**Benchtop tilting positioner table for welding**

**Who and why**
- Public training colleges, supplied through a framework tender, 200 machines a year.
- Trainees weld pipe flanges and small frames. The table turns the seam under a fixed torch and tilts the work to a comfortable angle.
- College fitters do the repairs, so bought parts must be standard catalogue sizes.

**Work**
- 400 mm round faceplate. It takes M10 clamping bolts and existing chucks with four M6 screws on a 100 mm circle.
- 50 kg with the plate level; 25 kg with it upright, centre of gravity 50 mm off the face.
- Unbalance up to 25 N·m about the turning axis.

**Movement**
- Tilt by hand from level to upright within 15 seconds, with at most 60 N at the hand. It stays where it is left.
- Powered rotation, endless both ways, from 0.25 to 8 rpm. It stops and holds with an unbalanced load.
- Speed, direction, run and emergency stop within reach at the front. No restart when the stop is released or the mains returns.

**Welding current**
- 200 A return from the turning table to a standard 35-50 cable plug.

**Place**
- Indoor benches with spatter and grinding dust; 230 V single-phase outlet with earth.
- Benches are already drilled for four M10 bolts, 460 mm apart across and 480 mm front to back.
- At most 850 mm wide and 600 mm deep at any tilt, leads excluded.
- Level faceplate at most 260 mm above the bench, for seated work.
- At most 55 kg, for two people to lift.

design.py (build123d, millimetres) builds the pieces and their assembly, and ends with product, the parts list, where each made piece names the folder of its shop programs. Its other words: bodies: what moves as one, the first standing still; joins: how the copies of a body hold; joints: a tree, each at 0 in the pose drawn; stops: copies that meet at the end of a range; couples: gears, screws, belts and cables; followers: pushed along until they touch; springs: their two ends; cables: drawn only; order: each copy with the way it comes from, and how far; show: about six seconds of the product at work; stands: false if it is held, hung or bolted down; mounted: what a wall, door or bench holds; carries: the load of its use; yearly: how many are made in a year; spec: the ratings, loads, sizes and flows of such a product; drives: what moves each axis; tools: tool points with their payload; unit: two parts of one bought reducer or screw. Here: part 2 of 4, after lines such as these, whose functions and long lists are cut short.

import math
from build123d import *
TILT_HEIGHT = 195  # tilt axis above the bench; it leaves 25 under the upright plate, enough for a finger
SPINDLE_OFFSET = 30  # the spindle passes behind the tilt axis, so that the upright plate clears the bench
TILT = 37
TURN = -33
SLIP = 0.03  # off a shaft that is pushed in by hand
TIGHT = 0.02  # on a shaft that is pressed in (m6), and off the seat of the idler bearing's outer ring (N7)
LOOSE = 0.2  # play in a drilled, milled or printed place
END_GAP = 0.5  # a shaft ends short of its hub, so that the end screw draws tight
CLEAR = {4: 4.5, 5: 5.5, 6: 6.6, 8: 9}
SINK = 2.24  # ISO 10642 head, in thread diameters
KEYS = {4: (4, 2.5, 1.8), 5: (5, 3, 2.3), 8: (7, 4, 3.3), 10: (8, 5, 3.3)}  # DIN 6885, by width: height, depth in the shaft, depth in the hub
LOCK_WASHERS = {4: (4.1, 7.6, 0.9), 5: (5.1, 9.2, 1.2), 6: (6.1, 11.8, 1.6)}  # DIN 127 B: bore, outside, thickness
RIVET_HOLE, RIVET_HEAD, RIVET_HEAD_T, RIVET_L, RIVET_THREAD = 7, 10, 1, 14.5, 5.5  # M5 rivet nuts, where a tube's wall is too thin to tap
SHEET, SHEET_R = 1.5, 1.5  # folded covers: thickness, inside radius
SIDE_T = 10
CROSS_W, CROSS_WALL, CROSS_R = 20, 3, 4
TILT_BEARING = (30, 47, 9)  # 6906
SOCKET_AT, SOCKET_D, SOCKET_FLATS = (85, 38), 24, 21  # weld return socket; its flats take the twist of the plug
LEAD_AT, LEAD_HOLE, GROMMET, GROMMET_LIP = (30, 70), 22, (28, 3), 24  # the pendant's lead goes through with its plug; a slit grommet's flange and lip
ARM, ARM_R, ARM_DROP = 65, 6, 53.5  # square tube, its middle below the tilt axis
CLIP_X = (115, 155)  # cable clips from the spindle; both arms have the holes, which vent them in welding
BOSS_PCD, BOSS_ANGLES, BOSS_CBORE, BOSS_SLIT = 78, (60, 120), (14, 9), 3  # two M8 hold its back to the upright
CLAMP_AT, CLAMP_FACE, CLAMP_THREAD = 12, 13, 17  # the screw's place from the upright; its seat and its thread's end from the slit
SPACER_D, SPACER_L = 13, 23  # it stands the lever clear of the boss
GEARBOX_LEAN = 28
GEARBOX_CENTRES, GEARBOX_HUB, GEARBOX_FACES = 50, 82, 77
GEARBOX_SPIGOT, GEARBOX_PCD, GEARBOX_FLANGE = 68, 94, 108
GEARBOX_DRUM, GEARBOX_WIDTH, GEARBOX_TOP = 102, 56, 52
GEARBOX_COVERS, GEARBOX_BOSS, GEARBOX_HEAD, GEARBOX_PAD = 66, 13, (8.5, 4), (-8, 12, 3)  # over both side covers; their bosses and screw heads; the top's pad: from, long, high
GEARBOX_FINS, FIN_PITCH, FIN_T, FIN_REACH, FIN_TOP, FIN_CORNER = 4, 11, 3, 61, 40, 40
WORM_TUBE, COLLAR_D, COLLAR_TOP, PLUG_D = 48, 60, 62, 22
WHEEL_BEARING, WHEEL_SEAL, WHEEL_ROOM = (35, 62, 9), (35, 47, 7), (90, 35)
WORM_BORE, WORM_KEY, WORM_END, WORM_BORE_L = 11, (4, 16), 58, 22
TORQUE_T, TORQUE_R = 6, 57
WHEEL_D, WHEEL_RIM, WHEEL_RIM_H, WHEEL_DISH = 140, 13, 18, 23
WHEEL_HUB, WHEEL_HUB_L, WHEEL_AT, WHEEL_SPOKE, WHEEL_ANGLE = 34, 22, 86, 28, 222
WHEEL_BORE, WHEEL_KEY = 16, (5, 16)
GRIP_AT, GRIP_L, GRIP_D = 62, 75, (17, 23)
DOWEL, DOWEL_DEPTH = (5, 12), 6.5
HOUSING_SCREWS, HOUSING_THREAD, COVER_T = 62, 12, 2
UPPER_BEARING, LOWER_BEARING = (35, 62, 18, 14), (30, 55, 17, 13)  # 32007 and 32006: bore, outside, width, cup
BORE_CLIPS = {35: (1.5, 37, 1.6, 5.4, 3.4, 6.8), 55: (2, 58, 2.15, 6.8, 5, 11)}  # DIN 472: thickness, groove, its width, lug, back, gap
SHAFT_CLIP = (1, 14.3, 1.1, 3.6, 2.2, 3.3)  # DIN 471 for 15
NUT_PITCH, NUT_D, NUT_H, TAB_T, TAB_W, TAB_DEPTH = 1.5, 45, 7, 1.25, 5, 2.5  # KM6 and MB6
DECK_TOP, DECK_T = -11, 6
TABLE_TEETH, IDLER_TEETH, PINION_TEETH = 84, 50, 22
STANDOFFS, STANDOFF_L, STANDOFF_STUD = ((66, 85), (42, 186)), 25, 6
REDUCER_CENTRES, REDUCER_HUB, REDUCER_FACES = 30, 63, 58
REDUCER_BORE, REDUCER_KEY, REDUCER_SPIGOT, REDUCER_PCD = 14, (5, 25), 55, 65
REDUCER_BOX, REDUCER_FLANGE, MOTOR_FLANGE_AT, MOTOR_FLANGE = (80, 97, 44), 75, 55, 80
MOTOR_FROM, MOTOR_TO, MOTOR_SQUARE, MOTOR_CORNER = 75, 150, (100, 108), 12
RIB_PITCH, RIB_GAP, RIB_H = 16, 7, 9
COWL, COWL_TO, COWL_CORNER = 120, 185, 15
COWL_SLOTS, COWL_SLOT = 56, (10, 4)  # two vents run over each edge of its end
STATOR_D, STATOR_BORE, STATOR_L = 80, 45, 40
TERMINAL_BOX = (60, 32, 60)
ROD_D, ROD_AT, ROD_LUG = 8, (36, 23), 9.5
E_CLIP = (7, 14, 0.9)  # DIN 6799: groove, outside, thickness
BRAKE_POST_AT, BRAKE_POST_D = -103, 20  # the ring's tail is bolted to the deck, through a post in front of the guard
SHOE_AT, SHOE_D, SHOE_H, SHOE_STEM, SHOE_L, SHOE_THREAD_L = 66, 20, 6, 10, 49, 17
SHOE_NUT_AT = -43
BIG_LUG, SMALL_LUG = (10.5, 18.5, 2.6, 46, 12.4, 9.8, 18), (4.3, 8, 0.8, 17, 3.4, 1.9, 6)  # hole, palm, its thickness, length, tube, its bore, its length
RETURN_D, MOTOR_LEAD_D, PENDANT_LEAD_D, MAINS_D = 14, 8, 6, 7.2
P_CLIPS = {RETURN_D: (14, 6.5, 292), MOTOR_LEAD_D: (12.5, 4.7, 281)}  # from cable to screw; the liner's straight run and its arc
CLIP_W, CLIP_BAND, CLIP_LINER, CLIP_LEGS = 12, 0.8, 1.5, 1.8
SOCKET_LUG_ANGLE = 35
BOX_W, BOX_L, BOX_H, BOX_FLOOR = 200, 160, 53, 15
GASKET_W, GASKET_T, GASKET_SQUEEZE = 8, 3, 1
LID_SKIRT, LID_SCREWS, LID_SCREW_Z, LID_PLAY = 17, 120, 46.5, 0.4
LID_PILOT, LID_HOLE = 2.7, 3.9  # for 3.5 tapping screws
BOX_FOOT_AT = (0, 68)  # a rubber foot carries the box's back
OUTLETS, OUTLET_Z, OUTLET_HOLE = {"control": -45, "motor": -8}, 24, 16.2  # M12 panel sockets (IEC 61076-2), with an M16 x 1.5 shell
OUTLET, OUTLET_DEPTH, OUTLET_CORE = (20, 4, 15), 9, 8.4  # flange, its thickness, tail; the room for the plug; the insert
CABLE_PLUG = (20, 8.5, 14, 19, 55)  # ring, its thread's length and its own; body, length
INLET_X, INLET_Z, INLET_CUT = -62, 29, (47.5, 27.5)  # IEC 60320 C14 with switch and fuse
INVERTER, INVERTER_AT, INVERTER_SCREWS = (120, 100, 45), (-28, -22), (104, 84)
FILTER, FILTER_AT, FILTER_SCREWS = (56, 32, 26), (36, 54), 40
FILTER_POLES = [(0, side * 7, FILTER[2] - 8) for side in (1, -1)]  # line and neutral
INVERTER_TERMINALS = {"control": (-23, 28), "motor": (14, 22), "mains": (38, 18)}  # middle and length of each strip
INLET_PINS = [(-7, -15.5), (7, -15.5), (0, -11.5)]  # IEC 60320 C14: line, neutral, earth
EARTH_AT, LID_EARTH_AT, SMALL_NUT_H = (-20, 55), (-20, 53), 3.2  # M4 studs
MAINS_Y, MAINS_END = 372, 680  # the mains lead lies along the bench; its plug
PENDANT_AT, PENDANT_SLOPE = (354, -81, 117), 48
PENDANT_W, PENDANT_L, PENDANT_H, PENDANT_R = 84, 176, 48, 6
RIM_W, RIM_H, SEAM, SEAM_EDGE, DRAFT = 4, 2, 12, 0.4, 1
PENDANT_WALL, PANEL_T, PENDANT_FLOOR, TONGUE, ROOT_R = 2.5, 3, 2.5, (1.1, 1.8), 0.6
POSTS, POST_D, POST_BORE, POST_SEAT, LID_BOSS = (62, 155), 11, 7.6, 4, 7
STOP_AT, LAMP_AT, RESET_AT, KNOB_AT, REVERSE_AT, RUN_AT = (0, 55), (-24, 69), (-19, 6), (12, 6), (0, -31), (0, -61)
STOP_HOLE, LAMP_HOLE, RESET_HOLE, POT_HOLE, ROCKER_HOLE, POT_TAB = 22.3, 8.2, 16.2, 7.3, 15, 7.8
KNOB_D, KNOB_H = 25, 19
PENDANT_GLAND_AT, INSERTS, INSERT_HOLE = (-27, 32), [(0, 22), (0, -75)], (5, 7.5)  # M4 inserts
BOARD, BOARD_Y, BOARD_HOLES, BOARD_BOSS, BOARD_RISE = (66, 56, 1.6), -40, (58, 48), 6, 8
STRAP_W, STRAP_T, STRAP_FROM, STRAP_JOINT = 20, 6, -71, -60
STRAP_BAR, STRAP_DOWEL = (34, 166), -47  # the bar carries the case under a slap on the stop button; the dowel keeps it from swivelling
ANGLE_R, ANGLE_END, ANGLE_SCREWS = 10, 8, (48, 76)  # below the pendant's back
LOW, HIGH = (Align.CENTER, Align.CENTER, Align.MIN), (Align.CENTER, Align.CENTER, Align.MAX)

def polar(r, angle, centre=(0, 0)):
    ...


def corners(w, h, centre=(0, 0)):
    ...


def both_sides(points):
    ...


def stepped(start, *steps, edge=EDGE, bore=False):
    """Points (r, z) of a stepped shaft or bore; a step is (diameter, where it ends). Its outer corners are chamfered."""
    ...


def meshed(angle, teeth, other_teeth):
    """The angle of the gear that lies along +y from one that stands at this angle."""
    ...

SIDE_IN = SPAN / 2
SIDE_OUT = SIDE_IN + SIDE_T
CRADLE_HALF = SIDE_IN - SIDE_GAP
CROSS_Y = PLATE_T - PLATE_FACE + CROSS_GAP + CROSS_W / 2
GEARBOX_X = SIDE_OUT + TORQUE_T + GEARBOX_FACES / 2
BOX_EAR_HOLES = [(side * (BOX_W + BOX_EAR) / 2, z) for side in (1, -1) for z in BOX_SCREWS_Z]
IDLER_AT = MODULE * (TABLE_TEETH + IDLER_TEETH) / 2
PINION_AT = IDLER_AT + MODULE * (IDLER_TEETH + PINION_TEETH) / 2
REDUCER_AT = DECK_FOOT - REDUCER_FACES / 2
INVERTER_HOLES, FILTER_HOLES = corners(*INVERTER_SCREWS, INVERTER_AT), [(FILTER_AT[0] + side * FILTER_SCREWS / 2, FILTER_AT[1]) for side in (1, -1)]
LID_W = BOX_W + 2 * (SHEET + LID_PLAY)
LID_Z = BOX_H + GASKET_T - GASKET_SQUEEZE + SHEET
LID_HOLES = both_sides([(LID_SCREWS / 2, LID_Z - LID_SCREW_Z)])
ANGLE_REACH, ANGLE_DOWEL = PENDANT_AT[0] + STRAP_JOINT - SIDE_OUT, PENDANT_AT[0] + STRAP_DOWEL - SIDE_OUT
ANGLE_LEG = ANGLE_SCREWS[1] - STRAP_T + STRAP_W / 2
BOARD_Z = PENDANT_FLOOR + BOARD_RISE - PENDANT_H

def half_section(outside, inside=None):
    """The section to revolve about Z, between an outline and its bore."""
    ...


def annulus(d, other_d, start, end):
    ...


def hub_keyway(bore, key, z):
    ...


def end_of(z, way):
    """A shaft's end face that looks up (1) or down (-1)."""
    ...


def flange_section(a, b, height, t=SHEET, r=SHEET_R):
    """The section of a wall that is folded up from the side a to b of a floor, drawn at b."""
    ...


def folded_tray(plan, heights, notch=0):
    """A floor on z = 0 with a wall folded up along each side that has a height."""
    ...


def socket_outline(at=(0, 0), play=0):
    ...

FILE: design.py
def make_drive_box_lid():
    with BuildPart() as lid:
        add(folded_tray(corners(LID_W, BOX_L), [0, LID_SKIRT, 0, LID_SKIRT]))
        with BuildSketch(Plane.YZ):
            with Locations(*LID_HOLES):
                Circle(LID_HOLE / 2)
        extrude(amount=BOX_W, both=True, mode=Mode.SUBTRACT)
        with Locations(LID_EARTH_AT):
            Hole(CLEAR[4] / 2)
    return lid.part


def make_lid_gasket():
    """Drawn free, and so presses on the walls."""
    with BuildPart() as gasket:
        with BuildSketch():
            Rectangle(BOX_W, BOX_L)
            RectangleRounded(BOX_W - 2 * GASKET_W, BOX_L - 2 * GASKET_W, 3, mode=Mode.SUBTRACT)
        extrude(amount=GASKET_T)
    return gasket.part


# ---- Pendant

def pendant_outline(z, way, inward=0):
    """The case's plan, facing up (1) or down (-1)."""
    with BuildSketch(Plane(end_of(z, way))) as plan:
        RectangleRounded(PENDANT_W - 2 * inward, PENDANT_L - 2 * inward, PENDANT_R - inward)
    return plan.sketch


def drafted(d, height):
    """A tapered boss or well that stands on z = 0 and is d across at its tip."""
    with BuildPart() as boss:
        Cone(d / 2 + height * math.tan(math.radians(DRAFT)), d / 2, height, align=LOW)
    return boss.part


def make_pendant_lid():
    with BuildPart() as lid:
        extrude(pendant_outline(-SEAM, 1), amount=SEAM + RIM_H, taper=DRAFT)
        fillet(lid.edges().group_by(Axis.Z)[-1], 1.5)
        chamfer(lid.edges().group_by(Axis.Z)[0], SEAM_EDGE)
        extrude(pendant_outline(RIM_H, -1, RIM_W), amount=RIM_H, taper=5 * DRAFT, mode=Mode.SUBTRACT)
        extrude(pendant_outline(-SEAM, 1, PENDANT_WALL), amount=SEAM - PANEL_T, taper=DRAFT, mode=Mode.SUBTRACT)
        extrude(pendant_outline(-SEAM, 1, PENDANT_WALL - TONGUE[0] - LOOSE), amount=TONGUE[1] + LOOSE, mode=Mode.SUBTRACT)  # rebate for the base's tongue
        with Locations(end_of(-PANEL_T, -1)):
            with GridLocations(*POSTS, 2, 2):
                add(drafted(LID_BOSS, SEAM - PANEL_T))
        fillet(lid.edges().filter_by_position(Axis.Z, -PANEL_T - 0.01, 0.01 - PANEL_T), ROOT_R)
        with Locations((0, 0, -SEAM)):
            with GridLocations(*POSTS, 2, 2):
                Cylinder(2.8 / 2, SEAM - PANEL_T + 1, align=LOW, mode=Mode.SUBTRACT)  # for 3.5 tapping screws
        for at, d in ((STOP_AT, STOP_HOLE), (LAMP_AT, LAMP_HOLE), (RESET_AT, RESET_HOLE), (KNOB_AT, POT_HOLE), (polar(POT_TAB, 0, KNOB_AT), 3), (REVERSE_AT, ROCKER_HOLE), (RUN_AT, ROCKER_HOLE)):
            with Locations(at):
                Hole(d / 2)
    return lid.part


def make_pendant_base():
    floor = PENDANT_FLOOR - PENDANT_H
    with BuildPart() as base:
        extrude(pendant_outline(-SEAM, -1), amount=PENDANT_H - SEAM, taper=DRAFT)
        fillet(base.edges().group_by(Axis.Z)[0], 2)
        chamfer(base.edges().group_by(Axis.Z)[-1], SEAM_EDGE)
        extrude(pendant_outline(-SEAM, 1, PENDANT_WALL - TONGUE[0]), amount=TONGUE[1])
        extrude(pendant_outline(-SEAM, 1, PENDANT_WALL), amount=TONGUE[1], mode=Mode.SUBTRACT)
        extrude(pendant_outline(-SEAM, -1, PENDANT_WALL), amount=-SEAM - floor, taper=DRAFT, mode=Mode.SUBTRACT)
        with Locations((0, 0, floor)):
            with GridLocations(*POSTS, 2, 2):
                add(drafted(POST_D, -SEAM - floor))
            with Locations(*INSERTS):
                add(drafted(POST_D, INSERT_HOLE[1] - 0.5))
            with Locations(*corners(*BOARD_HOLES, (0, BOARD_Y))):
                add(drafted(BOARD_BOSS, BOARD_RISE))
        fillet(base.edges().filter_by_position(Axis.Z, floor - 0.01, floor + 0.01), ROOT_R)
        with Locations(*[(x, y, BOARD_Z) for x, y in corners(*BOARD_HOLES, (0, BOARD_Y))]):
            Cylinder(2.3 / 2, BOARD_RISE + 0.8, align=HIGH, mode=Mode.SUBTRACT)  # for 2.9 tapping screws
        with Locations((0, 0, -PENDANT_H)):
            with GridLocations(*POSTS, 2, 2):
                add(drafted(POST_BORE, PENDANT_H - SEAM - POST_SEAT), mode=Mode.SUBTRACT)
                Hole(3.8 / 2)
            with Locations(*INSERTS):
                Cylinder(INSERT_HOLE[0] / 2, INSERT_HOLE[1], align=LOW, mode=Mode.SUBTRACT)
        with Locations(PENDANT_GLAND_AT):
            Hole((12 + LOOSE) / 2)
    return base.part


def make_logic_board():
    with BuildPart() as board:
        with BuildSketch():
            RectangleRounded(*BOARD[:2], 2)
        extrude(amount=BOARD[2])
        with GridLocations(*BOARD_HOLES, 2, 2):
            Hole(3.2 / 2)
    return board.part


def make_pendant_strap():
    with BuildPart() as strap:
        with BuildSketch() as plan:
            Rectangle(-STRAP_FROM, STRAP_W, align=(Align.MAX, Align.CENTER))
            Rectangle(*STRAP_BAR)
            fillet(plan.vertices(), 3)
        extrude(amount=STRAP_T)
        with Locations(*INSERTS):
            Hole(CLEAR[4] / 2)
        with Locations((STRAP_JOINT, 0)):
            Hole(CLEAR[6] / 2)
        with Locations((STRAP_DOWEL, 0)):
            Hole((DOWEL[0] + LOOSE) / 2)
    return strap.part


def make_pendant_angle():
    heel = STRAP_T + ANGLE_R
    with BuildPart() as angle:
        with Locations((heel, 0)):
            Box(ANGLE_DOWEL + ANGLE_END - heel, STRAP_W, STRAP_T, align=(Align.MIN, Align.CENTER, Align.MIN))
        extrude(flange_section((heel, STRAP_W / 2), (heel, -STRAP_W / 2), ANGLE_LEG, STRAP_T, ANGLE_R), amount=STRAP_W, dir=(0, 1, 0))
        with Locations((ANGLE_REACH, 0)):
            Hole(6 / 2)
        with Locations((ANGLE_DOWEL, 0)):
            Hole(DOWEL[0] / 2)
        with BuildSketch(Plane.YZ):
            with Locations(*[(0, below - STRAP_T) for below in ANGLE_SCREWS]):
                Circle(CLEAR[6] / 2)
        extrude(amount=STRAP_T, mode=Mode.SUBTRACT)
    return angle.part


# ---- Bought: fasteners

def hexagon(across, z=0):
    with BuildSketch(Plane.XY.offset(z)) as flats:
        RegularPolygon(across / 2, 6, major_radius=False)
    return flats.sketch


def shank(d, length, top=0):
    return half_section([(0.4 * d, -length), (d / 2, 0.1 * d - length), (d / 2, top)])


def make_cap_screw(d, length):
    head, key = {4: (7, 3), 6: (10, 5), 8: (13, 6)}[d]
    with BuildPart() as screw:
        revolve(shank(d, length), Axis.Z)
        revolve(half_section([(head / 2, 0), (head / 2, 0.9 * d), (0.45 * head, d)]), Axis.Z)
        extrude(hexagon(key, d), amount=-0.55 * d, mode=Mode.SUBTRACT)
    return screw.part


def make_button_screw(d, length):
    head, key = {4: (7.6, 2.5), 5: (9.5, 3), 6: (10.5, 4), 8: (14, 5)}[d]
    high = 0.55 * d
    with BuildPart() as screw:
        with BuildSketch(Plane.XZ):
            with BuildLine():
                Polyline((0.22 * head, high), (0, high), (0, 0), (head / 2, 0), (head / 2, 0.15 * high))
                ThreePointArc((head / 2, 0.15 * high), (0.39 * head, 0.67 * high), (0.22 * head, high))
            make_face()
        revolve(axis=Axis.Z)
        revolve(shank(d, length), Axis.Z)
        extrude(hexagon(key, high), amount=-0.6 * high, mode=Mode.SUBTRACT)
    return screw.part


def make_sunk_screw(d, length):
    with BuildPart() as screw:
        revolve(half_section([(0.4 * d, -length), (d / 2, 0.1 * d - length), (d / 2, (1 - SINK) * d / 2), (SINK * d / 2, 0)]), Axis.Z)
        extrude(hexagon({4: 2.5, 6: 4}[d]), amount=-0.4 * d, mode=Mode.SUBTRACT)
    return screw.part


def make_hex_bolt(d, length, across, high):
    with BuildPart() as bolt:
        revolve(shank(d, length), Axis.Z)
        extrude(hexagon(across), amount=high)
    return bolt.part


def make_tapping_screw(d, length):
    head, high = {2.9: (5.5, 2.4), 3.5: (6.6, 2.9)}[d]
    with BuildPart() as screw:
        revolve(half_section([(0.1 * d, -length), (d / 2, 0.8 * d - length), (d / 2, 0)]), Axis.Z)
        Cylinder(head / 2, high, align=LOW)
        fillet(screw.edges().group_by(Axis.Z)[-1], 0.5 * high)
        with Locations((0, 0, high)):
            for turn in (0, 90):
                Box(0.55 * head, 0.13 * head, 0.6 * high, rotation=(0, 0, turn), align=HIGH, mode=Mode.SUBTRACT)
    return screw.part


def make_nut(d, across, high):
    with BuildPart() as nut:
        revolve(half_section([(across / 2, 0), (0.6 * across, 0.06 * across), (0.6 * across, high - 0.06 * across), (across / 2, high)], [(d / 2, 0), (d / 2, high)]), Axis.Z)
        extrude(hexagon(across), amount=high, mode=Mode.INTERSECT)
    return nut.part


def make_insert_nut(d, across, high, overall):
    with BuildPart() as nut:
        add(make_nut(d, across, high))
        revolve(half_section([(0.47 * across, high), (0.47 * across, overall - 0.07 * across), (0.4 * across, overall)], [(d / 2, high), (d / 2, overall)]), Axis.Z)
    return nut.part


def make_rivet_nut():
    """As sold: the collar that folds up behind the wall when it is set is left out"""
    body, neck = RIVET_HOLE - 0.1, 5.6
    with BuildPart() as nut:
        revolve(half_section(stepped(-RIVET_L, (body, 0), (RIVET_HEAD, RIVET_HEAD_T), edge=0), stepped(-RIVET_L, (5, RIVET_THREAD - RIVET_L), (neck, RIVET_HEAD_T), edge=0, bore=True)), Axis.Z)
    return nut.part


def make_ring(bore, outside, high, start=0):
    with BuildPart() as ring:
        revolve(annulus(bore, outside, start, start + high), Axis.Z)
    return ring.part


def make_lock_washer(d):
    bore, outside, thick = LOCK_WASHERS[d]
    with BuildPart() as washer:
        revolve(annulus(bore, outside, 0, thick), Axis.Z)
        with Locations(Location((outside / 2, 0, thick / 2), (30, 0, 0))):
            Box(outside / 2, 0.3, 4 * thick, mode=Mode.SUBTRACT)
    return washer.part


def make_dowel():
    with BuildPart() as dowel:
        revolve(half_section(stepped(0, DOWEL)), Axis.Z)
    return dowel.part


def make_key(width, length):
    with BuildPart() as key:
        with BuildSketch():
            SlotOverall(length, width)
        extrude(amount=KEYS[width][0])
        chamfer(key.edges().group_by(Axis.Z)[0] + key.edges().group_by(Axis.Z)[-1], 0.3)
    return key.part


def make_standoff():
    with BuildPart() as standoff:
        extrude(hexagon(7), amount=STANDOFF_L)
        revolve(shank(4, STANDOFF_STUD), Axis.Z)
        with Locations((0, 0, STANDOFF_L)):
            Hole(4 / 2, 8)
    return standoff.part


def make_bore_circlip(bore):
    thick, groove, _, lug, back, gap = BORE_CLIPS[bore]
    with BuildPart() as clip:
        with BuildSketch():
            Circle(groove / 2)
            with Locations((0, -0.2 * back)):
                Circle(groove / 2 - 0.8 * back, mode=Mode.SUBTRACT)
            with Locations((0, -groove / 2)):
                Rectangle(gap + 2 * lug, 2 * lug)
                Rectangle(gap, 4 * lug, mode=Mode.SUBTRACT)
            Circle(groove / 2, mode=Mode.INTERSECT)
            with Locations(*both_sides([((gap + lug) / 2, 0.62 * lug - groove / 2)])):
                Circle(0.2 * lug, mode=Mode.SUBTRACT)
        extrude(amount=thick)
    return clip.part


def make_shaft_circlip():
    thick, groove, _, lug, back, gap = SHAFT_CLIP
    with BuildPart() as clip:
        with BuildSketch():
            with Locations((0, 0.2 * back)):
                Circle(groove / 2 + 0.8 * back)
            Rectangle(gap + 2 * lug, groove, align=(Align.CENTER, Align.MAX))
            Circle(groove / 2 + lug, mode=Mode.INTERSECT)
            Circle(groove / 2, mode=Mode.SUBTRACT)
            Rectangle(gap, groove, align=(Align.CENTER, Align.MAX), mode=Mode.SUBTRACT)
            with Locations(*both_sides([((gap + lug) / 2, -0.6 * groove)])):
                Circle(0.23 * lug, mode=Mode.SUBTRACT)
        extrude(amount=thick)
    return clip.part


def make_e_clip():
    groove, outside, thick = E_CLIP
    with BuildPart() as clip:
        with BuildSketch():
            Circle(outside / 2)
            Circle(groove / 2, mode=Mode.SUBTRACT)
            Polygon((0, -0.42 * groove), (outside / 2, -0.5 * groove), (outside / 2, 0.5 * groove), (0, 0.42 * groove), align=None, mode=Mode.SUBTRACT)
        extrude(amount=thick)
    return clip.part


def make_lock_nut():
    with BuildPart() as nut:
        revolve(half_section([(NUT_D / 2, 0), (NUT_D / 2, NUT_H - 2), (NUT_D / 2 - 3.5, NUT_H)], stepped(0, (LOWER_BEARING[0], NUT_H), bore=True)), Axis.Z)
        with PolarLocations(NUT_D / 2, 4):
            Box(4, TAB_W + LOOSE, NUT_H, align=LOW, mode=Mode.SUBTRACT)
    return nut.part


def make_tab_washer():
    with BuildPart() as washer:
        with BuildSketch():
            Circle(NUT_D / 2 - 3.5)
            with PolarLocations(NUT_D / 2 - 1.5, 13):
                Rectangle(6, TAB_W)
            Circle(LOWER_BEARING[0] / 2 + 0.1, mode=Mode.SUBTRACT)
            with Locations((LOWER_BEARING[0] / 2, 0)):
                Rectangle(2 * TAB_DEPTH, TAB_W)  # the tongue
        extrude(amount=TAB_T)
        with Locations((NUT_D / 2 - 1.9, 0, 0)):
            Box(TAB_T, TAB_W, 5, align=(Align.MIN, Align.CENTER, Align.MAX))  # the tab that is bent into the nut
    return washer.part


# ---- Bought: bearings and seals

def make_inner_ring(bore, outside, width):
    with BuildPart() as ring:
        revolve(half_section([((bore + 0.32 * (outside - bore)) / 2, z) for z in (0, width)], stepped(0, (bore, width), edge=0.3, bore=True)), Axis.Z)
    return ring.part


def make_outer_ring(bore, outside, width):
    with BuildPart() as ring:
        revolve(half_section(stepped(0, (outside, width), edge=0.3), [((bore + 0.32 * (outside - bore)) / 2 + 0.25, z) for z in (0, width)]), Axis.Z)
    return ring.part


def make_tilt_ring(inner):
    """The inner ring with its balls, or the outer one with their raceway and the seals."""
    bore, outside, width = TILT_BEARING
    pitch, ball = (bore + outside) / 4, 0.14 * (outside - bore)
    with BuildPart() as ring:
        add((make_inner_ring if inner else make_outer_ring)(*TILT_BEARING))
        with Locations((0, 0, width / 2)):
            if inner:
                with PolarLocations(pitch, 14):
                    Sphere(ball)
            else:
                Torus(pitch, ball + SLIP, mode=Mode.SUBTRACT)
    return ring.part


def make_ball_bearing(bore, outside, width):
    """A bearing inside a bought unit: its rings and balls are one solid"""
    high = (outside - bore) / 2
    with BuildPart() as bearing:
        revolve(annulus(bore + 0.06, bore + 0.6 * high, 0, width), Axis.Z)
        revolve(annulus(outside - 0.6 * high, outside, 0, width), Axis.Z)
        with Locations((0, 0, width / 2)):
            with PolarLocations((bore + outside) / 4, 9):
                Sphere(0.29 * high)
    return bearing.part


def raceway(bore, outside, z, side):
    """Radius of a taper roller bearing's outer (1) or inner (-1) raceway at z above the cup's back."""
    return (bore + outside) / 4 + (side * 0.115 - 0.085) * (outside - bore) + z * math.tan(math.radians(14 + 2 * side)) + 0.35


def make_bearing_cup(bore, outside, width, cup):
    with BuildPart() as ring:
        revolve(half_section([(outside / 2 - 0.8, 0), (outside / 2, 0.8), (outside / 2, cup)], [(raceway(bore, outside, z, 1) + 0.04, z) for z in (0, cup)]), Axis.Z)
    return ring.part


def make_bearing_cone(bore, outside, width, cup):
    low, high = 0.15 * width, 0.8 * width
    inner = [raceway(bore, outside, z, -1) for z in (low, high)]
    outer = [raceway(bore, outside, z, 1) for z in (low, high)]
    rollers = [(b - a) / 2 * math.cos(math.radians(14)) for a, b in zip(inner, outer)]
    with BuildPart() as cone:
        revolve(half_section([(inner[0] + 0.1, 0), (inner[0] + 0.1, low), (inner[1] + 0.1, high), (inner[1] + 2, high), (inner[1] + 2, width)], stepped(0, (bore, width), edge=0.8, bore=True)), Axis.Z)
        with PolarLocations((inner[0] + outer[0]) / 2, 19):
            with Locations(Location((0, 0, low), (0, 14, 0))):
                Cone(rollers[0] - 0.02, rollers[1] - 0.03, high - low, align=LOW)
    return cone.part


def make_lip_seal(shaft, outside, width):
    """Its lip is drawn free, and so presses on the shaft."""
    r, high = shaft / 2, (outside - shaft) / 2
    case = [(0.93, 0), (1, 0.1), (1, 0.9), (0.93, 1), (0.78, 1), (0.78, 0.28)]
    lip = [(0.3, 0.28), (0.25, 0.42), (0.38, 0.6), (0.36, 0.88), (0.23, 0.95), (-0.11 * high / min(high, width), 0.72), (0.2, 0.28), (0.22, 0)]
    with BuildPart() as seal:
        with BuildSketch(Plane.XZ):
            Polygon(*[(r + a * high, b * width) for a, b in case], *[(r + a * min(high, width), b * width) for a, b in lip], align=None)
        revolve(axis=Axis.Z)
    return seal.part


# ---- Bought: worm gearboxes, drawn with the output along Z and the worm along Y, at +x

def make_worm_wheel(centres, hub, length, bore, key):
    with BuildPart() as wheel:
        revolve(half_section(stepped(-length / 2, (hub, -0.35 * centres), (hub + 6, -0.24 * centres), (1.66 * centres, 0.24 * centres), (hub + 6, 0.35 * centres), (hub, length / 2)),
                             stepped(-length / 2, (bore, length / 2), bore=True)), Axis.Z)
        Torus(centres, centres / 4 + 0.3, mode=Mode.SUBTRACT)  # the throat that the worm runs in
        extrude(hub_keyway(bore, key, -length / 2), amount=length, mode=Mode.SUBTRACT)
    return wheel.part


def along_worm(centres, s=0):
    return Plane((centres, s, 0), x_dir=(0, 0, 1), z_dir=(0, 1, 0))


def make_gearbox_case():
    faces, covers, back = GEARBOX_FACES / 2, GEARBOX_COVERS / 2, GEARBOX_CENTRES + WORM_TUBE / 2
    with BuildPart() as case:
        with BuildSketch() as body:
            with Locations((-FIN_REACH, FIN_TOP)):
                Rectangle(FIN_REACH + back, GEARBOX_TOP - FIN_TOP, align=(Align.MIN, Align.MIN))
            fillet(body.vertices().group_by(Axis.Y)[-1], 8)
            Rectangle(back, FIN_TOP, align=(Align.MIN, Align.MIN))
            Circle(GEARBOX_DRUM / 2)
        extrude(amount=GEARBOX_WIDTH / 2, both=True)
        fillet(case.edges().group_by(Axis.Z)[0] + case.edges().group_by(Axis.Z)[-1], 3)
        for side in (Location(), OVER):  # the side covers
            with Locations(side):
                add(worm_room([(GEARBOX_FLANGE, GEARBOX_WIDTH / 2 - 1, covers), (GEARBOX_SPIGOT, covers, (GEARBOX_HUB - 1) / 2)]))
        for side, count in ((Location(), 4), (OVER, 8)):  # their screws
            with Locations(side * Pos(0, 0, covers)):
                with PolarLocations(GEARBOX_PCD / 2, count):
                    add(screw_head(*GEARBOX_HEAD))
        with BuildSketch(*[Plane.XY.offset((k - (GEARBOX_FINS - 1) / 2) * FIN_PITCH - FIN_T / 2) for k in range(GEARBOX_FINS)]) as fins:
            with Locations((0, FIN_TOP)):
                Rectangle(2 * FIN_REACH, FIN_REACH + FIN_TOP, align=(Align.CENTER, Align.MAX))
            fillet(fins.vertices().group_by(Axis.Y)[0], FIN_CORNER)
        extrude(amount=FIN_T)
        with Locations((GEARBOX_PAD[0], GEARBOX_TOP, 0)):
            Box(GEARBOX_PAD[1], 2 * GEARBOX_PAD[2], GEARBOX_COVERS + 2, align=(Align.MIN, Align.CENTER, Align.CENTER))
        with Locations(along_worm(GEARBOX_CENTRES)):
            add(worm_room([(WORM_TUBE, -GEARBOX_TOP, 0), (WORM_TUBE + 4, 0, GEARBOX_TOP + 2), (COLLAR_D, GEARBOX_TOP + 2, COLLAR_TOP)]))
        with BuildSketch(Plane.YZ):
            Circle(PLUG_D / 2)  # oil plug
        extrude(amount=-FIN_REACH - 1)
        seat = WHEEL_ROOM[1] / 2 + WHEEL_BEARING[2]
        add(worm_room([(WHEEL_SEAL[1], -GEARBOX_HUB, -seat), (WHEEL_BEARING[1], -seat, -WHEEL_ROOM[1] / 2), (WHEEL_ROOM[0], -WHEEL_ROOM[1] / 2, WHEEL_ROOM[1] / 2),
                       (WHEEL_BEARING[1], WHEEL_ROOM[1] / 2, seat), (WHEEL_SEAL[1], seat, GEARBOX_HUB)]), mode=Mode.SUBTRACT)
        with Locations(along_worm(GEARBOX_CENTRES)):
            add(worm_room([(35, -43, -30), (30, -30, 39), (42, 39, COLLAR_TOP)]), mode=Mode.SUBTRACT)
        with Locations((0, 0, faces)):  # the bosses that the torque plate bears on
            with PolarLocations(GEARBOX_PCD / 2, 4, 45):
                Cylinder(GEARBOX_BOSS / 2, faces - covers, align=HIGH)
                Cylinder(6 / 2, HOUSING_THREAD, align=HIGH, mode=Mode.SUBTRACT)
    return case.part


def screw_head(d, high):
    with BuildPart() as head:
        revolve(half_section([(d / 2, 0), (d / 2, 0.85 * high), (0.43 * d, high)]), Axis.Z)
        extrude(hexagon(0.47 * d, high), amount=-0.6 * high, mode=Mode.SUBTRACT)
    return head.part


def worm_room(steps):
    with BuildPart() as room:
        revolve(half_section([(d / 2, z) for d, start, end in steps for z in (start, end)]), Axis.Z)
    return room.part


def make_gearbox_worm():
    with BuildPart() as worm:
        revolve(half_section(stepped(-40, (17, -30), (GEARBOX_CENTRES / 2, 30), (28, 39), (25, WORM_END))), Axis.Z)
        with Locations((0, 0, WORM_END)):
            Cylinder(WORM_BORE / 2, WORM_BORE_L + 1, align=HIGH, mode=Mode.SUBTRACT)
        extrude(hub_keyway(WORM_BORE, WORM_KEY, WORM_END), amount=-WORM_BORE_L, mode=Mode.SUBTRACT)
    return worm.part


def make_handwheel():
    rim, top = WHEEL_D / 2 - WHEEL_RIM, WHEEL_DISH + WHEEL_RIM_H
    with BuildPart() as wheel:
        with BuildSketch(Plane.XZ):  # the dished spokes
            with BuildLine():
                ThreePointArc((WHEEL_HUB / 2 - 2, WHEEL_HUB_L - 1), (0.66 * rim, WHEEL_HUB_L + 2), (rim + 3, top - 5))
                Line((rim + 3, top - 5), (rim + 3, top - 15))
                ThreePointArc((rim + 3, top - 15), (0.66 * rim, WHEEL_HUB_L - 7), (WHEEL_HUB / 2 - 2, WHEEL_HUB_L - 12))
                Line((WHEEL_HUB / 2 - 2, WHEEL_HUB_L - 12), (WHEEL_HUB / 2 - 2, WHEEL_HUB_L - 1))
            make_face()
        revolve(axis=Axis.Z)
        Box(WHEEL_D, WHEEL_SPOKE, 2 * top, mode=Mode.INTERSECT)
        with BuildSketch(Plane.XZ):
            with Locations((rim, WHEEL_DISH)):
                RectangleRounded(WHEEL_RIM, WHEEL_RIM_H, 4, align=(Align.MIN, Align.MIN))
        revolve(axis=Axis.Z)
        revolve(half_section(stepped(0, (WHEEL_HUB, WHEEL_HUB_L), edge=1)), Axis.Z)
        with Locations((GRIP_AT, 0, WHEEL_DISH + 4)):
            Cylinder(WHEEL_D / 2 - GRIP_AT - 0.5, WHEEL_RIM_H - 4, align=LOW)
            Cylinder(8 / 2, WHEEL_RIM_H + GRIP_L - 14, align=LOW)  # the grip's pin
        revolve(half_section(stepped(0, (WHEEL_BORE, WHEEL_HUB_L), bore=True)), Axis.Z, mode=Mode.SUBTRACT)
        extrude(hub_keyway(WHEEL_BORE, WHEEL_KEY, 0), amount=WHEEL_HUB_L, mode=Mode.SUBTRACT)
    return wheel.part


def make_grip():
    with BuildPart() as grip:
        Cone(GRIP_D[0] / 2, GRIP_D[1] / 2, GRIP_L, align=LOW)
        fillet(grip.edges().group_by(Axis.Z)[-1], 4)
        Cylinder(8.1 / 2, GRIP_L - 9, align=LOW, mode=Mode.SUBTRACT)
        with Locations((0, 0, GRIP_L)):
            Hole(6, 1)
    return grip.part


def make_reducer_case():
    faces, (wide, long, high) = REDUCER_FACES / 2, REDUCER_BOX
    with BuildPart() as case:
        with BuildSketch():
            with Locations((-wide / 2, 0)):
                RectangleRounded(long, wide, 10, align=(Align.MIN, Align.CENTER))
        extrude(amount=high / 2, both=True)
        fillet(case.edges().group_by(Axis.Z)[0] + case.edges().group_by(Axis.Z)[-1], 2)
        Cylinder(REDUCER_FLANGE / 2, REDUCER_FACES)
        Cylinder(REDUCER_SPIGOT / 2, REDUCER_HUB - 1)
        with BuildSketch(along_worm(REDUCER_CENTRES, -MOTOR_FLANGE_AT)):
            Circle(high / 2 - 1)
        extrude(amount=MOTOR_FLANGE_AT)
        with BuildSketch(along_worm(REDUCER_CENTRES, -MOTOR_FLANGE_AT)):
            Circle(MOTOR_FLANGE / 2)
        extrude(amount=5)
        revolve(half_section([(23.5, -faces - 3), (23.5, -10.5), (30, -10.5), (30, 10.5), (23.5, 10.5), (23.5, faces + 3)]), Axis.Z, mode=Mode.SUBTRACT)
        with Locations(along_worm(REDUCER_CENTRES)):
            add(worm_room([(26, -MOTOR_FLANGE_AT, 36)]), mode=Mode.SUBTRACT)
        with Locations((0, 0, faces)):
            with PolarLocations(REDUCER_PCD / 2, 4):
                Cylinder(6 / 2, HOUSING_THREAD, align=HIGH, mode=Mode.SUBTRACT)
    return case.part


# ---- Bought: the motor, drawn along Z from the gearbox's output; its terminal box is at -y

def make_motor_frame():
    with BuildPart() as frame:
        for z, square in zip((MOTOR_FROM, MOTOR_TO), MOTOR_SQUARE):
            with BuildSketch(Plane.XY.offset(z)):
                RectangleRounded(square, square, MOTOR_CORNER)
        loft()
        with BuildSketch(Plane.XY.offset(MOTOR_FROM)):  # air ways between the ribs
            with PolarLocations(MOTOR_SQUARE[1] / 2, 4):
                with GridLocations(0, RIB_PITCH, 1, 5):
                    RectangleRounded(2 * RIB_H, RIB_GAP, 2)
        extrude(amount=MOTOR_TO - MOTOR_FROM, mode=Mode.SUBTRACT)
        revolve(half_section([(MOTOR_FLANGE / 2, MOTOR_FLANGE_AT), (MOTOR_FLANGE / 2, MOTOR_FLANGE_AT + 6), (32, MOTOR_FLANGE_AT + 6), (32, MOTOR_FROM - 8), (46, MOTOR_FROM - 4), (46, MOTOR_FROM)]), Axis.Z)
        with Locations((0, -MOTOR_SQUARE[0] / 2 + RIB_H, (MOTOR_FROM + MOTOR_TO) / 2)):
            Box(TERMINAL_BOX[0], RIB_H + 5, TERMINAL_BOX[2], align=(Align.CENTER, Align.MAX, Align.CENTER))  # seat of the terminal box
        add(worm_room([(26, MOTOR_FLANGE_AT, MOTOR_FROM - 12), (32, MOTOR_FROM - 12, MOTOR_FROM + 2), (STATOR_D, MOTOR_FROM + 2, MOTOR_TO - 10), (32, MOTOR_TO - 10, MOTOR_TO)]), mode=Mode.SUBTRACT)
        with BuildSketch(Plane.XZ):
            with Locations((0, MOTOR_FROM + 17)):
                Circle(5)  # the winding's leads
        extrude(amount=COWL, mode=Mode.SUBTRACT)
    return frame.part


def make_motor_cowl():
    with BuildPart() as cowl:
        with BuildSketch(Plane.XY.offset(MOTOR_TO)):
            RectangleRounded(COWL, COWL, COWL_CORNER)
        extrude(amount=COWL_TO - MOTOR_TO)
        fillet(cowl.edges().group_by(Axis.Z)[-1], 4)
        with BuildSketch(Plane.XY.offset(MOTOR_TO)):
            RectangleRounded(MOTOR_SQUARE[1] - 2, MOTOR_SQUARE[1] - 2, MOTOR_CORNER)
        extrude(amount=COWL_TO - MOTOR_TO - 2, mode=Mode.SUBTRACT)
        with BuildSketch(Plane.XY.offset(COWL_TO)):  # air inlet
            with GridLocations(44, 10, 2, 9):
                SlotOverall(38, 5)
        extrude(amount=-2, mode=Mode.SUBTRACT)
        with Locations((0, 0, COWL_TO)):
            with PolarLocations(COWL / 2, 4):
                with GridLocations(0, COWL_SLOTS, 1, 2):
                    Box(2 * COWL_SLOT[0], COWL_SLOT[1], COWL_SLOT[0], align=HIGH, mode=Mode.SUBTRACT)
    return cowl.part


def make_motor_stator():
    middle = (MOTOR_FROM + MOTOR_TO) / 2 - 4
    with BuildPart() as stator:
        revolve(annulus(STATOR_BORE, STATOR_D, middle - STATOR_L / 2, middle + STATOR_L / 2), Axis.Z)
        with BuildSketch(Plane.XZ):  # the winding's heads
            with Locations(((STATOR_BORE + STATOR_D) / 4 - 1, middle)):
                RectangleRounded(11, STATOR_L + 20, 4)
        revolve(axis=Axis.Z)
    return stator.part


def make_motor_rotor():
    middle = (MOTOR_FROM + MOTOR_TO) / 2 - 4
    with BuildPart() as rotor:
        revolve(half_section(stepped(-34, (10, -26), (REDUCER_CENTRES / 2, 26), (12, middle - STATOR_L / 2), (STATOR_BORE - 0.6, middle + STATOR_L / 2), (12, MOTOR_TO + 4), (84, MOTOR_TO + 6), (20, COWL_TO - 10))), Axis.Z)
        with Locations((0, 0, MOTOR_TO + 6)):
            with PolarLocations(28, 7):
                Box(40, 2, COWL_TO - MOTOR_TO - 14, align=LOW)  # fan blades
    return rotor.part


def make_terminal_box():
    wide, high, long = TERMINAL_BOX
    with BuildPart() as box:
        Box(wide, long, high, align=LOW)
        fillet(box.edges().filter_by(Axis.Z), 6)
        fillet(box.edges().group_by(Axis.Z)[-1], 2)
        Box(wide - 8, long - 8, high - 8, align=LOW, mode=Mode.SUBTRACT)
        Box(wide - 6, 16, 6, align=LOW)  # terminal board
        with Locations((0, 0, 6)):
            with GridLocations(12, 0, 4, 1):
                Cylinder(2, 6, align=LOW)
        with Locations((0, 0, high)):
            Hole(16 / 2, 9)  # M16 x 1.5
    return box.part


# ---- Bought: levers, clips and terminals

def make_lever_insert(size, thread, stud):
    """With a stud, or tapped if its length is negative."""
    _, hub, collar, seat, top, _ = size
    with BuildPart() as insert:
        revolve(half_section([(collar / 2 - 0.5, 0), (collar / 2, 0.5), (collar / 2, seat), (0.31 * hub, seat), (0.31 * hub, seat + 0.4 * top), (0.2 * hub, seat + 0.4 * top), (0.2 * hub, 0.97 * top)]), Axis.Z)
        if stud > 0:
            revolve(shank(thread, stud), Axis.Z)
        else:
            Cylinder(thread / 2, -stud, align=LOW, mode=Mode.SUBTRACT)
    return insert.part

def make_lever(size):
    length, hub, _, seat, top, tip = size
    with BuildPart() as lever:
        for x, z, wide, high in ((0, 0.7 * top, 0.62, 0.5), (0.3 * length, 0.86 * top, 0.54, 0.42), (0.65 * length, tip - 0.42 * hub, 0.64, 0.44), (length, tip - 0.2 * hub, 0.68, 0.4)):
            with BuildSketch(Plane((x, 0, z), x_dir=(0, 1, 0), z_dir=(1, 0, 0))):
                Ellipse(wide * hub / 2, high * hub / 2)
        loft()
        revolve(half_section([(hub / 2, seat), (0.45 * hub, top - 1), (0.45 * hub - 1, top)]), Axis.Z)
        add(worm_room([(0.62 * hub + 0.1, seat, seat + 0.4 * top + 0.3), (0.4 * hub + 0.1, seat + 0.4 * top + 0.3, top)]), mode=Mode.SUBTRACT)
    return lever.part


def clip_rise(cable):
    """A P-clip holds its cable along Y, this high above z = 0."""
    return cable / 2 + CLIP_LINER + CLIP_BAND


def make_clip_band(cable):
    reach, rise = P_CLIPS[cable][0], clip_rise(cable)
    end, r, bend, upper = reach + CLIP_W / 2, rise - CLIP_BAND / 2, CLIP_LINER + CLIP_BAND / 2, CLIP_LEGS - CLIP_BAND / 2
    fall = math.degrees(math.asin((rise - upper - bend) / (r + bend)))
    knee = polar(r + bend, fall)[0]
    with BuildPart() as band:
        with BuildLine(Plane.XZ) as path:
            Line((end, CLIP_BAND / 2), (0, CLIP_BAND / 2))
            CenterArc((0, rise), r, -90, -270 - fall)
            CenterArc((knee, upper + bend), bend, 180 - fall, 90 + fall)
            Line((knee, upper), (end, upper))
        with BuildSketch(Plane((end, 0, CLIP_BAND / 2), x_dir=(0, 1, 0), z_dir=(-1, 0, 0))):
            Rectangle(CLIP_W, CLIP_BAND)
        sweep(path=path.line)
        with Locations((reach, 0)):
            Hole(5.3 / 2, 2 * CLIP_LEGS)
        fillet(band.edges().filter_by(Axis.Z).group_by(Axis.X)[-1], 0.4 * CLIP_W)
    return band.part


def make_clip_liner(cable):
    _, run, arc = P_CLIPS[cable]
    with BuildPart() as liner:
        with BuildSketch(Plane.YZ) as channel:  # it grips the band's edges
            with Locations((0, CLIP_LINER / 2)):
                Rectangle(1.2 * CLIP_W, 2 * CLIP_BAND + CLIP_LINER)
            with Locations((0, CLIP_BAND / 2)):
                Rectangle(CLIP_W + 0.1, CLIP_BAND + 0.1, mode=Mode.SUBTRACT)
            with Locations((0, -0.5)):
                Rectangle(CLIP_W - 4, 1.2, mode=Mode.SUBTRACT)
        extrude(amount=run)
        revolve(channel.sketch, axis=Axis((0, 0, clip_rise(cable)), (0, 1, 0)), revolution_arc=arc)
        split(bisect_by=Plane.XY)
    return liner.part


def make_foot_stud():
    with BuildPart() as stud:
        revolve(half_section(stepped(-1.5, (13, 0), (4, 13), edge=0)), Axis.Z)
    return stud.part


def make_foot_rubber():
    with BuildPart() as rubber:
        Cone(12.6 / 2, 15 / 2, BOX_FLOOR, align=HIGH)
        fillet(rubber.edges().group_by(Axis.Z)[0], 0.9)
        Cylinder(13 / 2, 1.5, align=HIGH, mode=Mode.SUBTRACT)
    return rubber.part


def make_cable_lug(size):
    hole, palm, thick, length, tube, bore, barrel = size
    end = length - palm / 2
    with BuildPart() as lug:
        with BuildSketch():
            Circle(palm / 2)
            Rectangle(0.6 * palm, palm, align=(Align.MIN, Align.CENTER))
        extrude(amount=thick)
        for x, wide, high, corner in ((0.6 * palm, palm, thick, 0.2 * thick), (end - barrel, tube, tube, 0.49 * tube)):
            with BuildSketch(Plane.YZ.offset(x)):
                RectangleRounded(wide, high, corner, align=(Align.CENTER, Align.MIN))
        loft()
        with BuildSketch(Plane.YZ.offset(end - barrel)):
            with Locations((0, tube / 2)):
                Circle(tube / 2)
                Circle(bore / 2, mode=Mode.SUBTRACT)
        extrude(amount=barrel)
        Hole(hole / 2)
    return lug.part


def make_gland(thread, cable):
    across, high = {12: (15, 22), 16: (19, 25)}[thread]
    with BuildPart() as gland:
        revolve(half_section([(thread / 2, -8), (thread / 2, 5.5), (0.555 * across, 5.5), (0.555 * across, high - 6), (thread / 2, high)]), Axis.Z)
        extrude(hexagon(across), amount=3.5)
        Hole(cable / 2 + 0.1)
    return gland.part


def make_grommet():
    with BuildPart() as grommet:
        revolve(half_section([(LEAD_HOLE / 2 - 1, -SIDE_T - GROMMET[1]), (GROMMET_LIP / 2, -SIDE_T), *stepped(-SIDE_T, (LEAD_HOLE, 0), GROMMET, edge=0)]), Axis.Z)
        fillet(grommet.edges().group_by(Axis.Z)[-1], GROMMET[1] / 2)
        Hole(PENDANT_LEAD_D / 2 + 0.1)
        Box(0.2, GROMMET[0], 4 * SIDE_T, align=(Align.CENTER, Align.MAX, Align.CENTER), mode=Mode.SUBTRACT)  # it opens here to go over the lead
    return grommet.part


def make_outlet_shell():
    flange, face, tail = OUTLET
    with BuildPart() as shell:
        revolve(half_section(stepped(-tail, (16, 0), (flange, face), edge=0), stepped(-tail, (10, 1 - tail), (12, face), edge=0, bore=True)), Axis.Z)
    return shell.part


def make_outlet_insert():
    """Its contacts and the plug's pins are left out"""
    _, face, tail = OUTLET
    with BuildPart() as insert:
        revolve(half_section(stepped(-tail, (10, 1 - tail), (12, face - OUTLET_DEPTH), (OUTLET_CORE, face - END_GAP), edge=0)), Axis.Z)
        with Locations((0, OUTLET_CORE / 2, face)):
            Box(0.9, 0.7, OUTLET_DEPTH, align=HIGH, mode=Mode.SUBTRACT)  # the coding's keyway
    return insert.part


def make_plug_ring():
    ring, reach, length, _, _ = CABLE_PLUG
    with BuildPart() as nut:
        revolve(half_section(stepped(0, (12, reach), edge=0.4)), Axis.Z)
        with BuildSketch(Plane.XY.offset(reach)):
            Circle(ring / 2)
            with PolarLocations(ring / 2, 24):
                Rectangle(0.7, 0.7, mode=Mode.SUBTRACT)
        extrude(amount=length - reach)
        Hole(10.2 / 2)
    return nut.part


def make_plug_body(cable):
    _, reach, ring, body, length = CABLE_PLUG
    with BuildPart() as plug:
        revolve(half_section(stepped(0.4, (10, ring), (body, length - 10), (body - 2, length), edge=0.3)), Axis.Z)
        Cylinder(OUTLET_CORE / 2 + 0.15, reach + END_GAP, align=LOW, mode=Mode.SUBTRACT)
        with Locations((0, OUTLET_CORE / 2 + 0.15, 0.4)):
            Box(0.7, 0.5, reach + END_GAP, align=LOW)  # its key
        with Locations((0, 0, length)):
            Hole(cable / 2 + 0.1, 12)
    return plug.part


def make_socket_body():
    with BuildPart() as body:
        revolve(half_section(stepped(0, (36, 5), (28, 11))), Axis.Z)
        extrude(socket_outline(), amount=-SIDE_T - 10)
        Hole(9)
    return body.part


def make_socket_contact():
    with BuildPart() as contact:
        revolve(half_section([(9, -SIDE_T - 18), (9, 9)]), Axis.Z)
        with Locations((0, 0, 9)):
            Cylinder(13 / 2, 20, align=HIGH, mode=Mode.SUBTRACT)  # takes a 35-50 welding plug
        with Locations((0, 0, -SIDE_T - 18)):
            Cylinder(10 / 2, 14, align=LOW, mode=Mode.SUBTRACT)
    return contact.part


# ---- Bought: controls; a panel's front is z = 0, but its back for the potentiometer

def make_stop_body():
    with BuildPart() as body:
        revolve(half_section([(11, -13), (11, 0), (14.75, 0), (14.75, 10), (13.75, 11)]), Axis.Z)
        with Locations((0, 0, 11)):
            Hole(9.15, 6)
    return body.part


def make_stop_head():
    with BuildPart() as head:
        with Locations((0, 0, 17)):
            Cylinder(16, 15, align=LOW)
        fillet(head.edges().group_by(Axis.Z)[-1], 4)
        fillet(head.edges().group_by(Axis.Z)[0], 1.5)
        with Locations((0, 0, 10.2)):
            Cylinder(9, 8, align=LOW)
    return head.part


def make_stop_contacts():
    with BuildPart() as contacts:
        with Locations((0, 0, -13)):
            Box(29.5, 29.5, 6, align=HIGH)
        with Locations((0, 0, -19)):
            with GridLocations(10, 0, 2, 1):
                Box(9.7, 38, 22, align=HIGH)
        with Locations((0, 0, -34)):
            with GridLocations(10, 38, 2, 2):
                Box(4.5, 12, 4.5, mode=Mode.SUBTRACT)  # screw terminals
    return contacts.part


def make_rocker_body():
    r = ROCKER_HOLE / 2 - 0.15
    with BuildPart() as body:
        Cylinder(9, 1.8, align=LOW)
        fillet(body.edges().group_by(Axis.Z)[-1], 0.9)
        Cylinder(r, 12, align=HIGH)
        with BuildSketch(Plane.XZ):  # wings that snap behind the panel
            for side in (-1, 1):
                Polygon(*[(side * x, z) for x, z in ((r - 1, -PANEL_T), (r + 0.7, -PANEL_T), (r - 0.2, -11), (r - 1, -11))][::-side], align=None)
        extrude(amount=2.5, both=True)
        Sphere(6.3, mode=Mode.SUBTRACT)
        with Locations((0, 0, -12)):
            with GridLocations(0, 7, 1, 2):
                Box(4.8, 0.8, 7, align=HIGH)
    return body.part


def make_rocker():
    with BuildPart() as rocker:
        with BuildSketch(Plane.YZ):
            Polygon((-7, -3), (7, -3), (7, 4), (0, 1.6), (-7, 1.6), align=None)
        extrude(amount=7, both=True)
        Sphere(6.1, mode=Mode.INTERSECT)
    return rocker.part


def make_button_body():
    with BuildPart() as body:
        revolve(half_section([(7, -26), (7, -15), (8, -15), (8, 0), (9, 0), (9, 1.2), (8.2, 2)]), Axis.Z)
        with Locations((0, 0, 2)):
            Hole(6.1, 5.1)
        with Locations((0, 0, -26)):
            with GridLocations(8, 0, 2, 1):
                Box(0.5, 2.8, 7, align=HIGH)
    return body.part


def make_button():
    with BuildPart() as button:
        revolve(half_section(stepped(-0.5, (12, 5), edge=0.3)), Axis.Z)
    return button.part


def make_lamp():
    with BuildPart() as lamp:
        revolve(half_section([(4, -18), (4, 0), (5, 0), (5, 1), (4.5, 1.5), (2.5, 1.5), (1.5, 2.5)]), Axis.Z)
    return lamp.part


def make_pot_body():
    with BuildPart() as body:
        revolve(half_section([(7.5, -8.5), (8.25, -7.7), (8.25, 0), (3.5, 0), (3.5, 7)]), Axis.Z)
        with Locations((0, -6.5, -2.6)):
            Box(14, 12.5, 1.4)
        with Locations((0, -9, -3.5)):
            with GridLocations(5, 0, 3, 1):
                Box(2.2, 17, 0.5)  # lugs
        with Locations((POT_TAB, 0, 0.5)):
            Box(0.9, 2.4, 2)
        with Locations((0, 0, 7)):
            Hole(3.06, 8.5)
    return body.part


def make_pot_shaft():
    with BuildPart() as shaft:
        revolve(half_section([(3, -1.4), (3, 15)]), Axis.Z)
        with Locations((0, 1.5, 8)):
            Box(6, 3, 7, align=(Align.CENTER, Align.MIN, Align.MIN), mode=Mode.SUBTRACT)
    return shaft.part


def make_knob():
    with BuildPart() as knob:
        with BuildSketch():
            Circle(KNOB_D / 2)
            with PolarLocations(KNOB_D / 2 + 0.6, 24):
                Circle(1.2, mode=Mode.SUBTRACT)
        extrude(amount=KNOB_H)
        Cylinder(KNOB_D / 2 - 3, 5.3, align=LOW, mode=Mode.SUBTRACT)
        with BuildSketch():  # for a 6 mm D shaft
            Circle(3)
            with Locations((0, 1.5)):
                Rectangle(6, 3, align=(Align.CENTER, Align.MIN), mode=Mode.SUBTRACT)
        extrude(amount=12.7, mode=Mode.SUBTRACT)
        with Locations((0, 0, KNOB_H)):
            Hole(KNOB_D / 2 - 1.5, 1)
    return knob.part


# ---- Bought: mains side

def make_inlet():
    with BuildPart() as inlet:
        with BuildSketch():
            RectangleRounded(31, 51.5, 2)
        extrude(amount=3)
        with BuildSketch():
            RectangleRounded(INLET_CUT[1] - 0.4, INLET_CUT[0] - 0.4, 2.3)
        extrude(amount=-24)
        extrude(c13_outline(3, 0), amount=-16.5, mode=Mode.SUBTRACT)
        with Locations((0, 0, -13.5)):
            with Locations(*INLET_PINS):
                Box(2, 4, 15, align=LOW)
        with Locations((0, 0, -24)):
            with Locations(*INLET_PINS, *corners(8, 7, (0, 14))):
                Box(0.8, 4.8, 8, align=HIGH)
        with Locations((0, 14, 3)):
            Box(19.2, 13, 18, mode=Mode.SUBTRACT)  # the switch's well
        with Locations((0, 0.3, 3)):
            Box(24, 8, 1, mode=Mode.SUBTRACT)  # fuse drawer
        with BuildSketch(Plane.XZ):  # snaps
            for side in (-1, 1):
                Polygon(*[(side * (INLET_CUT[1] / 2 + x), -SHEET - z) for x, z in ((-0.5, 0.05), (0.7, 0.05), (-0.5, 7))][::-side], align=None)
        extrude(amount=4, both=True)
    return inlet.part


def c13_outline(z, play):
    with BuildSketch(Plane.XY.offset(z)) as outline:
        with Locations((0, -13.5)):
            Rectangle(24.6 - play, 16.6 - play)
        chamfer(outline.vertices().group_by(Axis.Y)[-1], 5)
    return outline.sketch


def make_mains_rocker():
    with BuildPart() as rocker:
        with BuildSketch(Plane.XZ):
            Polygon((-8.2, -3), (8.2, -3), (8.8, 4.4), (0, 1.8), (-8.8, 1.8), align=None)
        extrude(amount=6.3, both=True)
    return rocker.part


def make_connector():
    with BuildPart() as connector:
        extrude(c13_outline(3, 0.2), amount=-16.5)
        for z, wide, high in ((3, 27, 18), (36, 20, 15)):
            with BuildSketch(Plane.XY.offset(z)):
                with Locations((0, -13.5)):
                    RectangleRounded(wide, high, 4)
        loft()
        with Locations((0, -13.5, 36)):
            Cone(6.5, 5, 16, align=LOW)
        with Locations((0, 0, -13.5)):
            with Locations(*INLET_PINS):
                Box(2 - 2 * TIGHT, 4, 16, align=LOW, mode=Mode.SUBTRACT)  # its contacts grip the pins
    return connector.part


def make_plug():
    with BuildPart() as plug:
        revolve(half_section([(18.4, 0), (18.4, 17.5), (19.75, 17.5), (19.75, 21.5), (9, 38), (6.5, 38), (5, 62)]), Axis.Z)
        with GridLocations(19, 0, 2, 1):
            Cylinder(2.4, 19, align=HIGH)
    return plug.part


def make_inverter_sink():
    with BuildPart() as sink:
        Box(*INVERTER[:2], 12, align=LOW)
        with Locations((0, 0, 4)):
            with GridLocations(0, 8, 1, 8):
                Box(INVERTER[0], 5, 6, align=LOW, mode=Mode.SUBTRACT)
        with GridLocations(*INVERTER_SCREWS, 2, 2):
            Cylinder(4 / 2, 9, align=LOW, mode=Mode.SUBTRACT)
    return sink.part


def make_inverter_case():
    with BuildPart() as case:
        with Locations((-6, 0, 12)):
            Box(INVERTER[0] - 12, INVERTER[1], INVERTER[2] - 12, align=LOW)
        fillet(case.edges().filter_by(Axis.Z), 3)
        with Locations((-12, 0, INVERTER[2])):
            with GridLocations(6, 44, 12, 2):
                Box(2.5, 32, 4, mode=Mode.SUBTRACT)  # vents
    return case.part


def make_inverter_terminals():
    with BuildPart() as strip:
        with Locations((INVERTER[0] / 2 - 6, 0, 12)):
            Box(12, INVERTER[1] - 4, 3, align=LOW)
            for y, length in INVERTER_TERMINALS.values():
                with Locations((0, y)):
                    Box(12, length, 17, align=LOW)
                    with Locations((0, 0, 17)):
                        with GridLocations(0, 5, 1, length // 5):
                            Hole(1.7, 2)
    return strip.part


def make_filter_pole():
    """One winding of the choke, drawn straight from tab to tab."""
    with BuildPart() as pole:
        Box(FILTER[0] + 14, 4.8, 0.8)
    return pole.part


def make_filter_potting(poles=True):
    with BuildPart() as block:
        with Locations((0, 0, FILTER[2] - 8)):
            Box(FILTER[0] - 4, FILTER[1] - 4, 14)
            Box(FILTER[0] + 2, 24, 10)
        if poles:
            with Locations(*FILTER_POLES):
                add(make_filter_pole(), mode=Mode.SUBTRACT)
    return block.part


def make_filter_can():
    with BuildPart() as can:
        Box(*FILTER, align=LOW)
        fillet(can.edges().filter_by(Axis.Z), 3)
        add(make_filter_potting(poles=False), mode=Mode.SUBTRACT)
        with GridLocations(FILTER_SCREWS, 0, 2, 1):
            Cylinder(4 / 2, 9, align=LOW, mode=Mode.SUBTRACT)
    return can.part


# ---- Where things stand

OVER = Rot(180, 0, 0)
SIDEWAYS = Location(Plane.YZ)  # x to the back, y up, z to the right
TO_LEFT, TO_RIGHT, TO_BACK = Rot(0, -90, 0), Rot(0, 90, 0), Rot(-90, 0, 0)
TILT_AXIS = Pos(0, 0, TILT_HEIGHT)
CRADLE = TILT_AXIS * Rot(TILT, 0, 0)
HEAD = CRADLE * Pos(0, SPINDLE_OFFSET, 0)
TABLE = HEAD * Rot(0, 0, TURN)
LEFT = CRADLE * Pos(-CRADLE_HALF, 0, 0) * TO_LEFT
RIGHT = CRADLE * Pos(CRADLE_HALF, 0, 0) * TO_RIGHT * Rot(0, 0, 180)
LEFT_SIDE, RIGHT_SIDE = Pos(-SIDE_OUT, 0, 0) * SIDEWAYS, Pos(SIDE_IN, 0, 0) * SIDEWAYS
TORQUE_PLATE = TILT_AXIS * Pos(-SIDE_OUT - TORQUE_T, 0, 0) * SIDEWAYS
GEARBOX = TILT_AXIS * Pos(-GEARBOX_X, 0, 0) * Rot(GEARBOX_LEAN, 0, 0) * SIDEWAYS
WORM_LINE = TILT_AXIS * Pos(-GEARBOX_X, 0, 0) * Rot(GEARBOX_LEAN, 0, 0) * Pos(0, GEARBOX_CENTRES, 0)
WORM = WORM_LINE * Rot(0, 0, WHEEL_ANGLE)
GRIP = WORM * Pos(GRIP_AT, 0, WHEEL_AT + WHEEL_DISH + WHEEL_RIM_H)
BOSS = TILT_AXIS * Pos(SIDE_OUT, 0, 0) * SIDEWAYS
CLAMP = BOSS * Pos(CLAMP_FACE, -BOSS_PCD / 2, CLAMP_AT) * TO_RIGHT
CLAMP_SEAT = CLAMP * Pos(0, 0, SPACER_L) * Rot(0, 0, -90)
IDLER_TURN = meshed(TURN, TABLE_TEETH, IDLER_TEETH)
IDLER_PIN = HEAD * Pos(0, IDLER_AT, 0)
IDLER = IDLER_PIN * Rot(0, 0, IDLER_TURN)
PINION = HEAD * Pos(0, PINION_AT, 0) * Rot(0, 0, meshed(IDLER_TURN, IDLER_TEETH, PINION_TEETH))
REDUCER = HEAD * Pos(0, PINION_AT, REDUCER_AT) * Rot(0, 0, 90)
MOTOR = HEAD * Pos(0, PINION_AT + REDUCER_CENTRES, REDUCER_AT) * TO_RIGHT
TERMINALS = MOTOR * Pos(0, -MOTOR_SQUARE[0] / 2 - 5, (MOTOR_FROM + MOTOR_TO) / 2) * Rot(90, 0, 0)
ROD = HEAD * Pos(0, *ROD_AT) * SIDEWAYS
BRAKE_POST = HEAD * Pos(0, BRAKE_POST_AT, DECK_TOP)
SHOE = HEAD * Pos(0, SHOE_AT, 0)
SHOE_LUG = SHOE * Pos(0, 0, SHOE_NUT_AT - 5) * OVER
ARM_NUTS = [CRADLE * Pos(x, SPINDLE_OFFSET + ARM / 2, -ARM_DROP) * TO_BACK * Rot(0, 0, turn) for x, turn in zip(CLIP_X, (-90, 90))]
CLIPS = [at * Pos(-reach, 0, RIVET_HEAD_T) for at, (reach, _, _) in zip(ARM_NUTS, P_CLIPS.values())]
SOCKET = RIGHT_SIDE * Pos(*SOCKET_AT, SIDE_T)
SOCKET_LUG = SOCKET * Pos(0, 0, -SIDE_T - 18) * Rot(0, 0, SOCKET_LUG_ANGLE) * OVER
LEAD_WAY = RIGHT_SIDE * Pos(*LEAD_AT, SIDE_T)
BOX_NUTS = [Pos(x, CROSS_Y + CROSS_W / 2, BOX_FLOOR + z) * TO_BACK for x, z in BOX_EAR_HOLES]
BOX = Pos(0, CROSS_Y + CROSS_W / 2 + RIVET_HEAD_T + BOX_L / 2, BOX_FLOOR)
BOX_FOOT = BOX * Pos(*BOX_FOOT_AT)
LID = BOX * Pos(0, 0, LID_Z) * Rot(0, 180, 0)
OUTLET_AT = {name: BOX * Pos(BOX_W / 2, y, OUTLET_Z) * TO_RIGHT for name, y in OUTLETS.items()}
PLUG_AT = {name: at * Pos(0, 0, OUTLET[1] - CABLE_PLUG[1]) for name, at in OUTLET_AT.items()}
INLET = BOX * Pos(INLET_X, BOX_L / 2, INLET_Z) * TO_BACK * Rot(0, 0, 90)
DRIVE = BOX * Pos(*INVERTER_AT, SHEET)
MAINS_FILTER = BOX * Pos(*FILTER_AT, SHEET)
EARTH_STUDS = [(BOX * Pos(*EARTH_AT, SHEET), (-150, -30, 90)), (LID * Pos(*LID_EARTH_AT, SHEET), (0,))]  # with the angles of their lugs
EARTH_LUGS = [stud * Pos(0, 0, SMALL_NUT_H + k * SMALL_LUG[2]) * Rot(0, 0, turn) for stud, turns in EARTH_STUDS for k, turn in enumerate(turns)]
EARTH_STACKS = [stud * Pos(0, 0, SMALL_NUT_H + len(turns) * SMALL_LUG[2]) for stud, turns in EARTH_STUDS]
FILTER_FIXINGS = [BOX * Pos(*at) * OVER for at in FILTER_HOLES]
MAINS_PLUG = Pos(MAINS_END + 62, MAINS_Y, 19.75) * TO_LEFT
PENDANT = Pos(*PENDANT_AT) * Rot(PENDANT_SLOPE, 0, 0)
STRAP = PENDANT * Pos(0, 0, -PENDANT_H - STRAP_T)
ANGLE = STRAP * Pos(SIDE_OUT - PENDANT_AT[0], 0, 0) * OVER
PENDANT_GLAND = PENDANT * Pos(*PENDANT_GLAND_AT, -PENDANT_H) * OVER
LOGIC = PENDANT * Pos(0, BOARD_Y, BOARD_Z)
STOP_BUTTON, LAMP, RESET, REVERSE, RUN = (PENDANT * Pos(*at) for at in (STOP_AT, LAMP_AT, RESET_AT, REVERSE_AT, RUN_AT))
POT = PENDANT * Pos(*KNOB_AT, -PANEL_T)
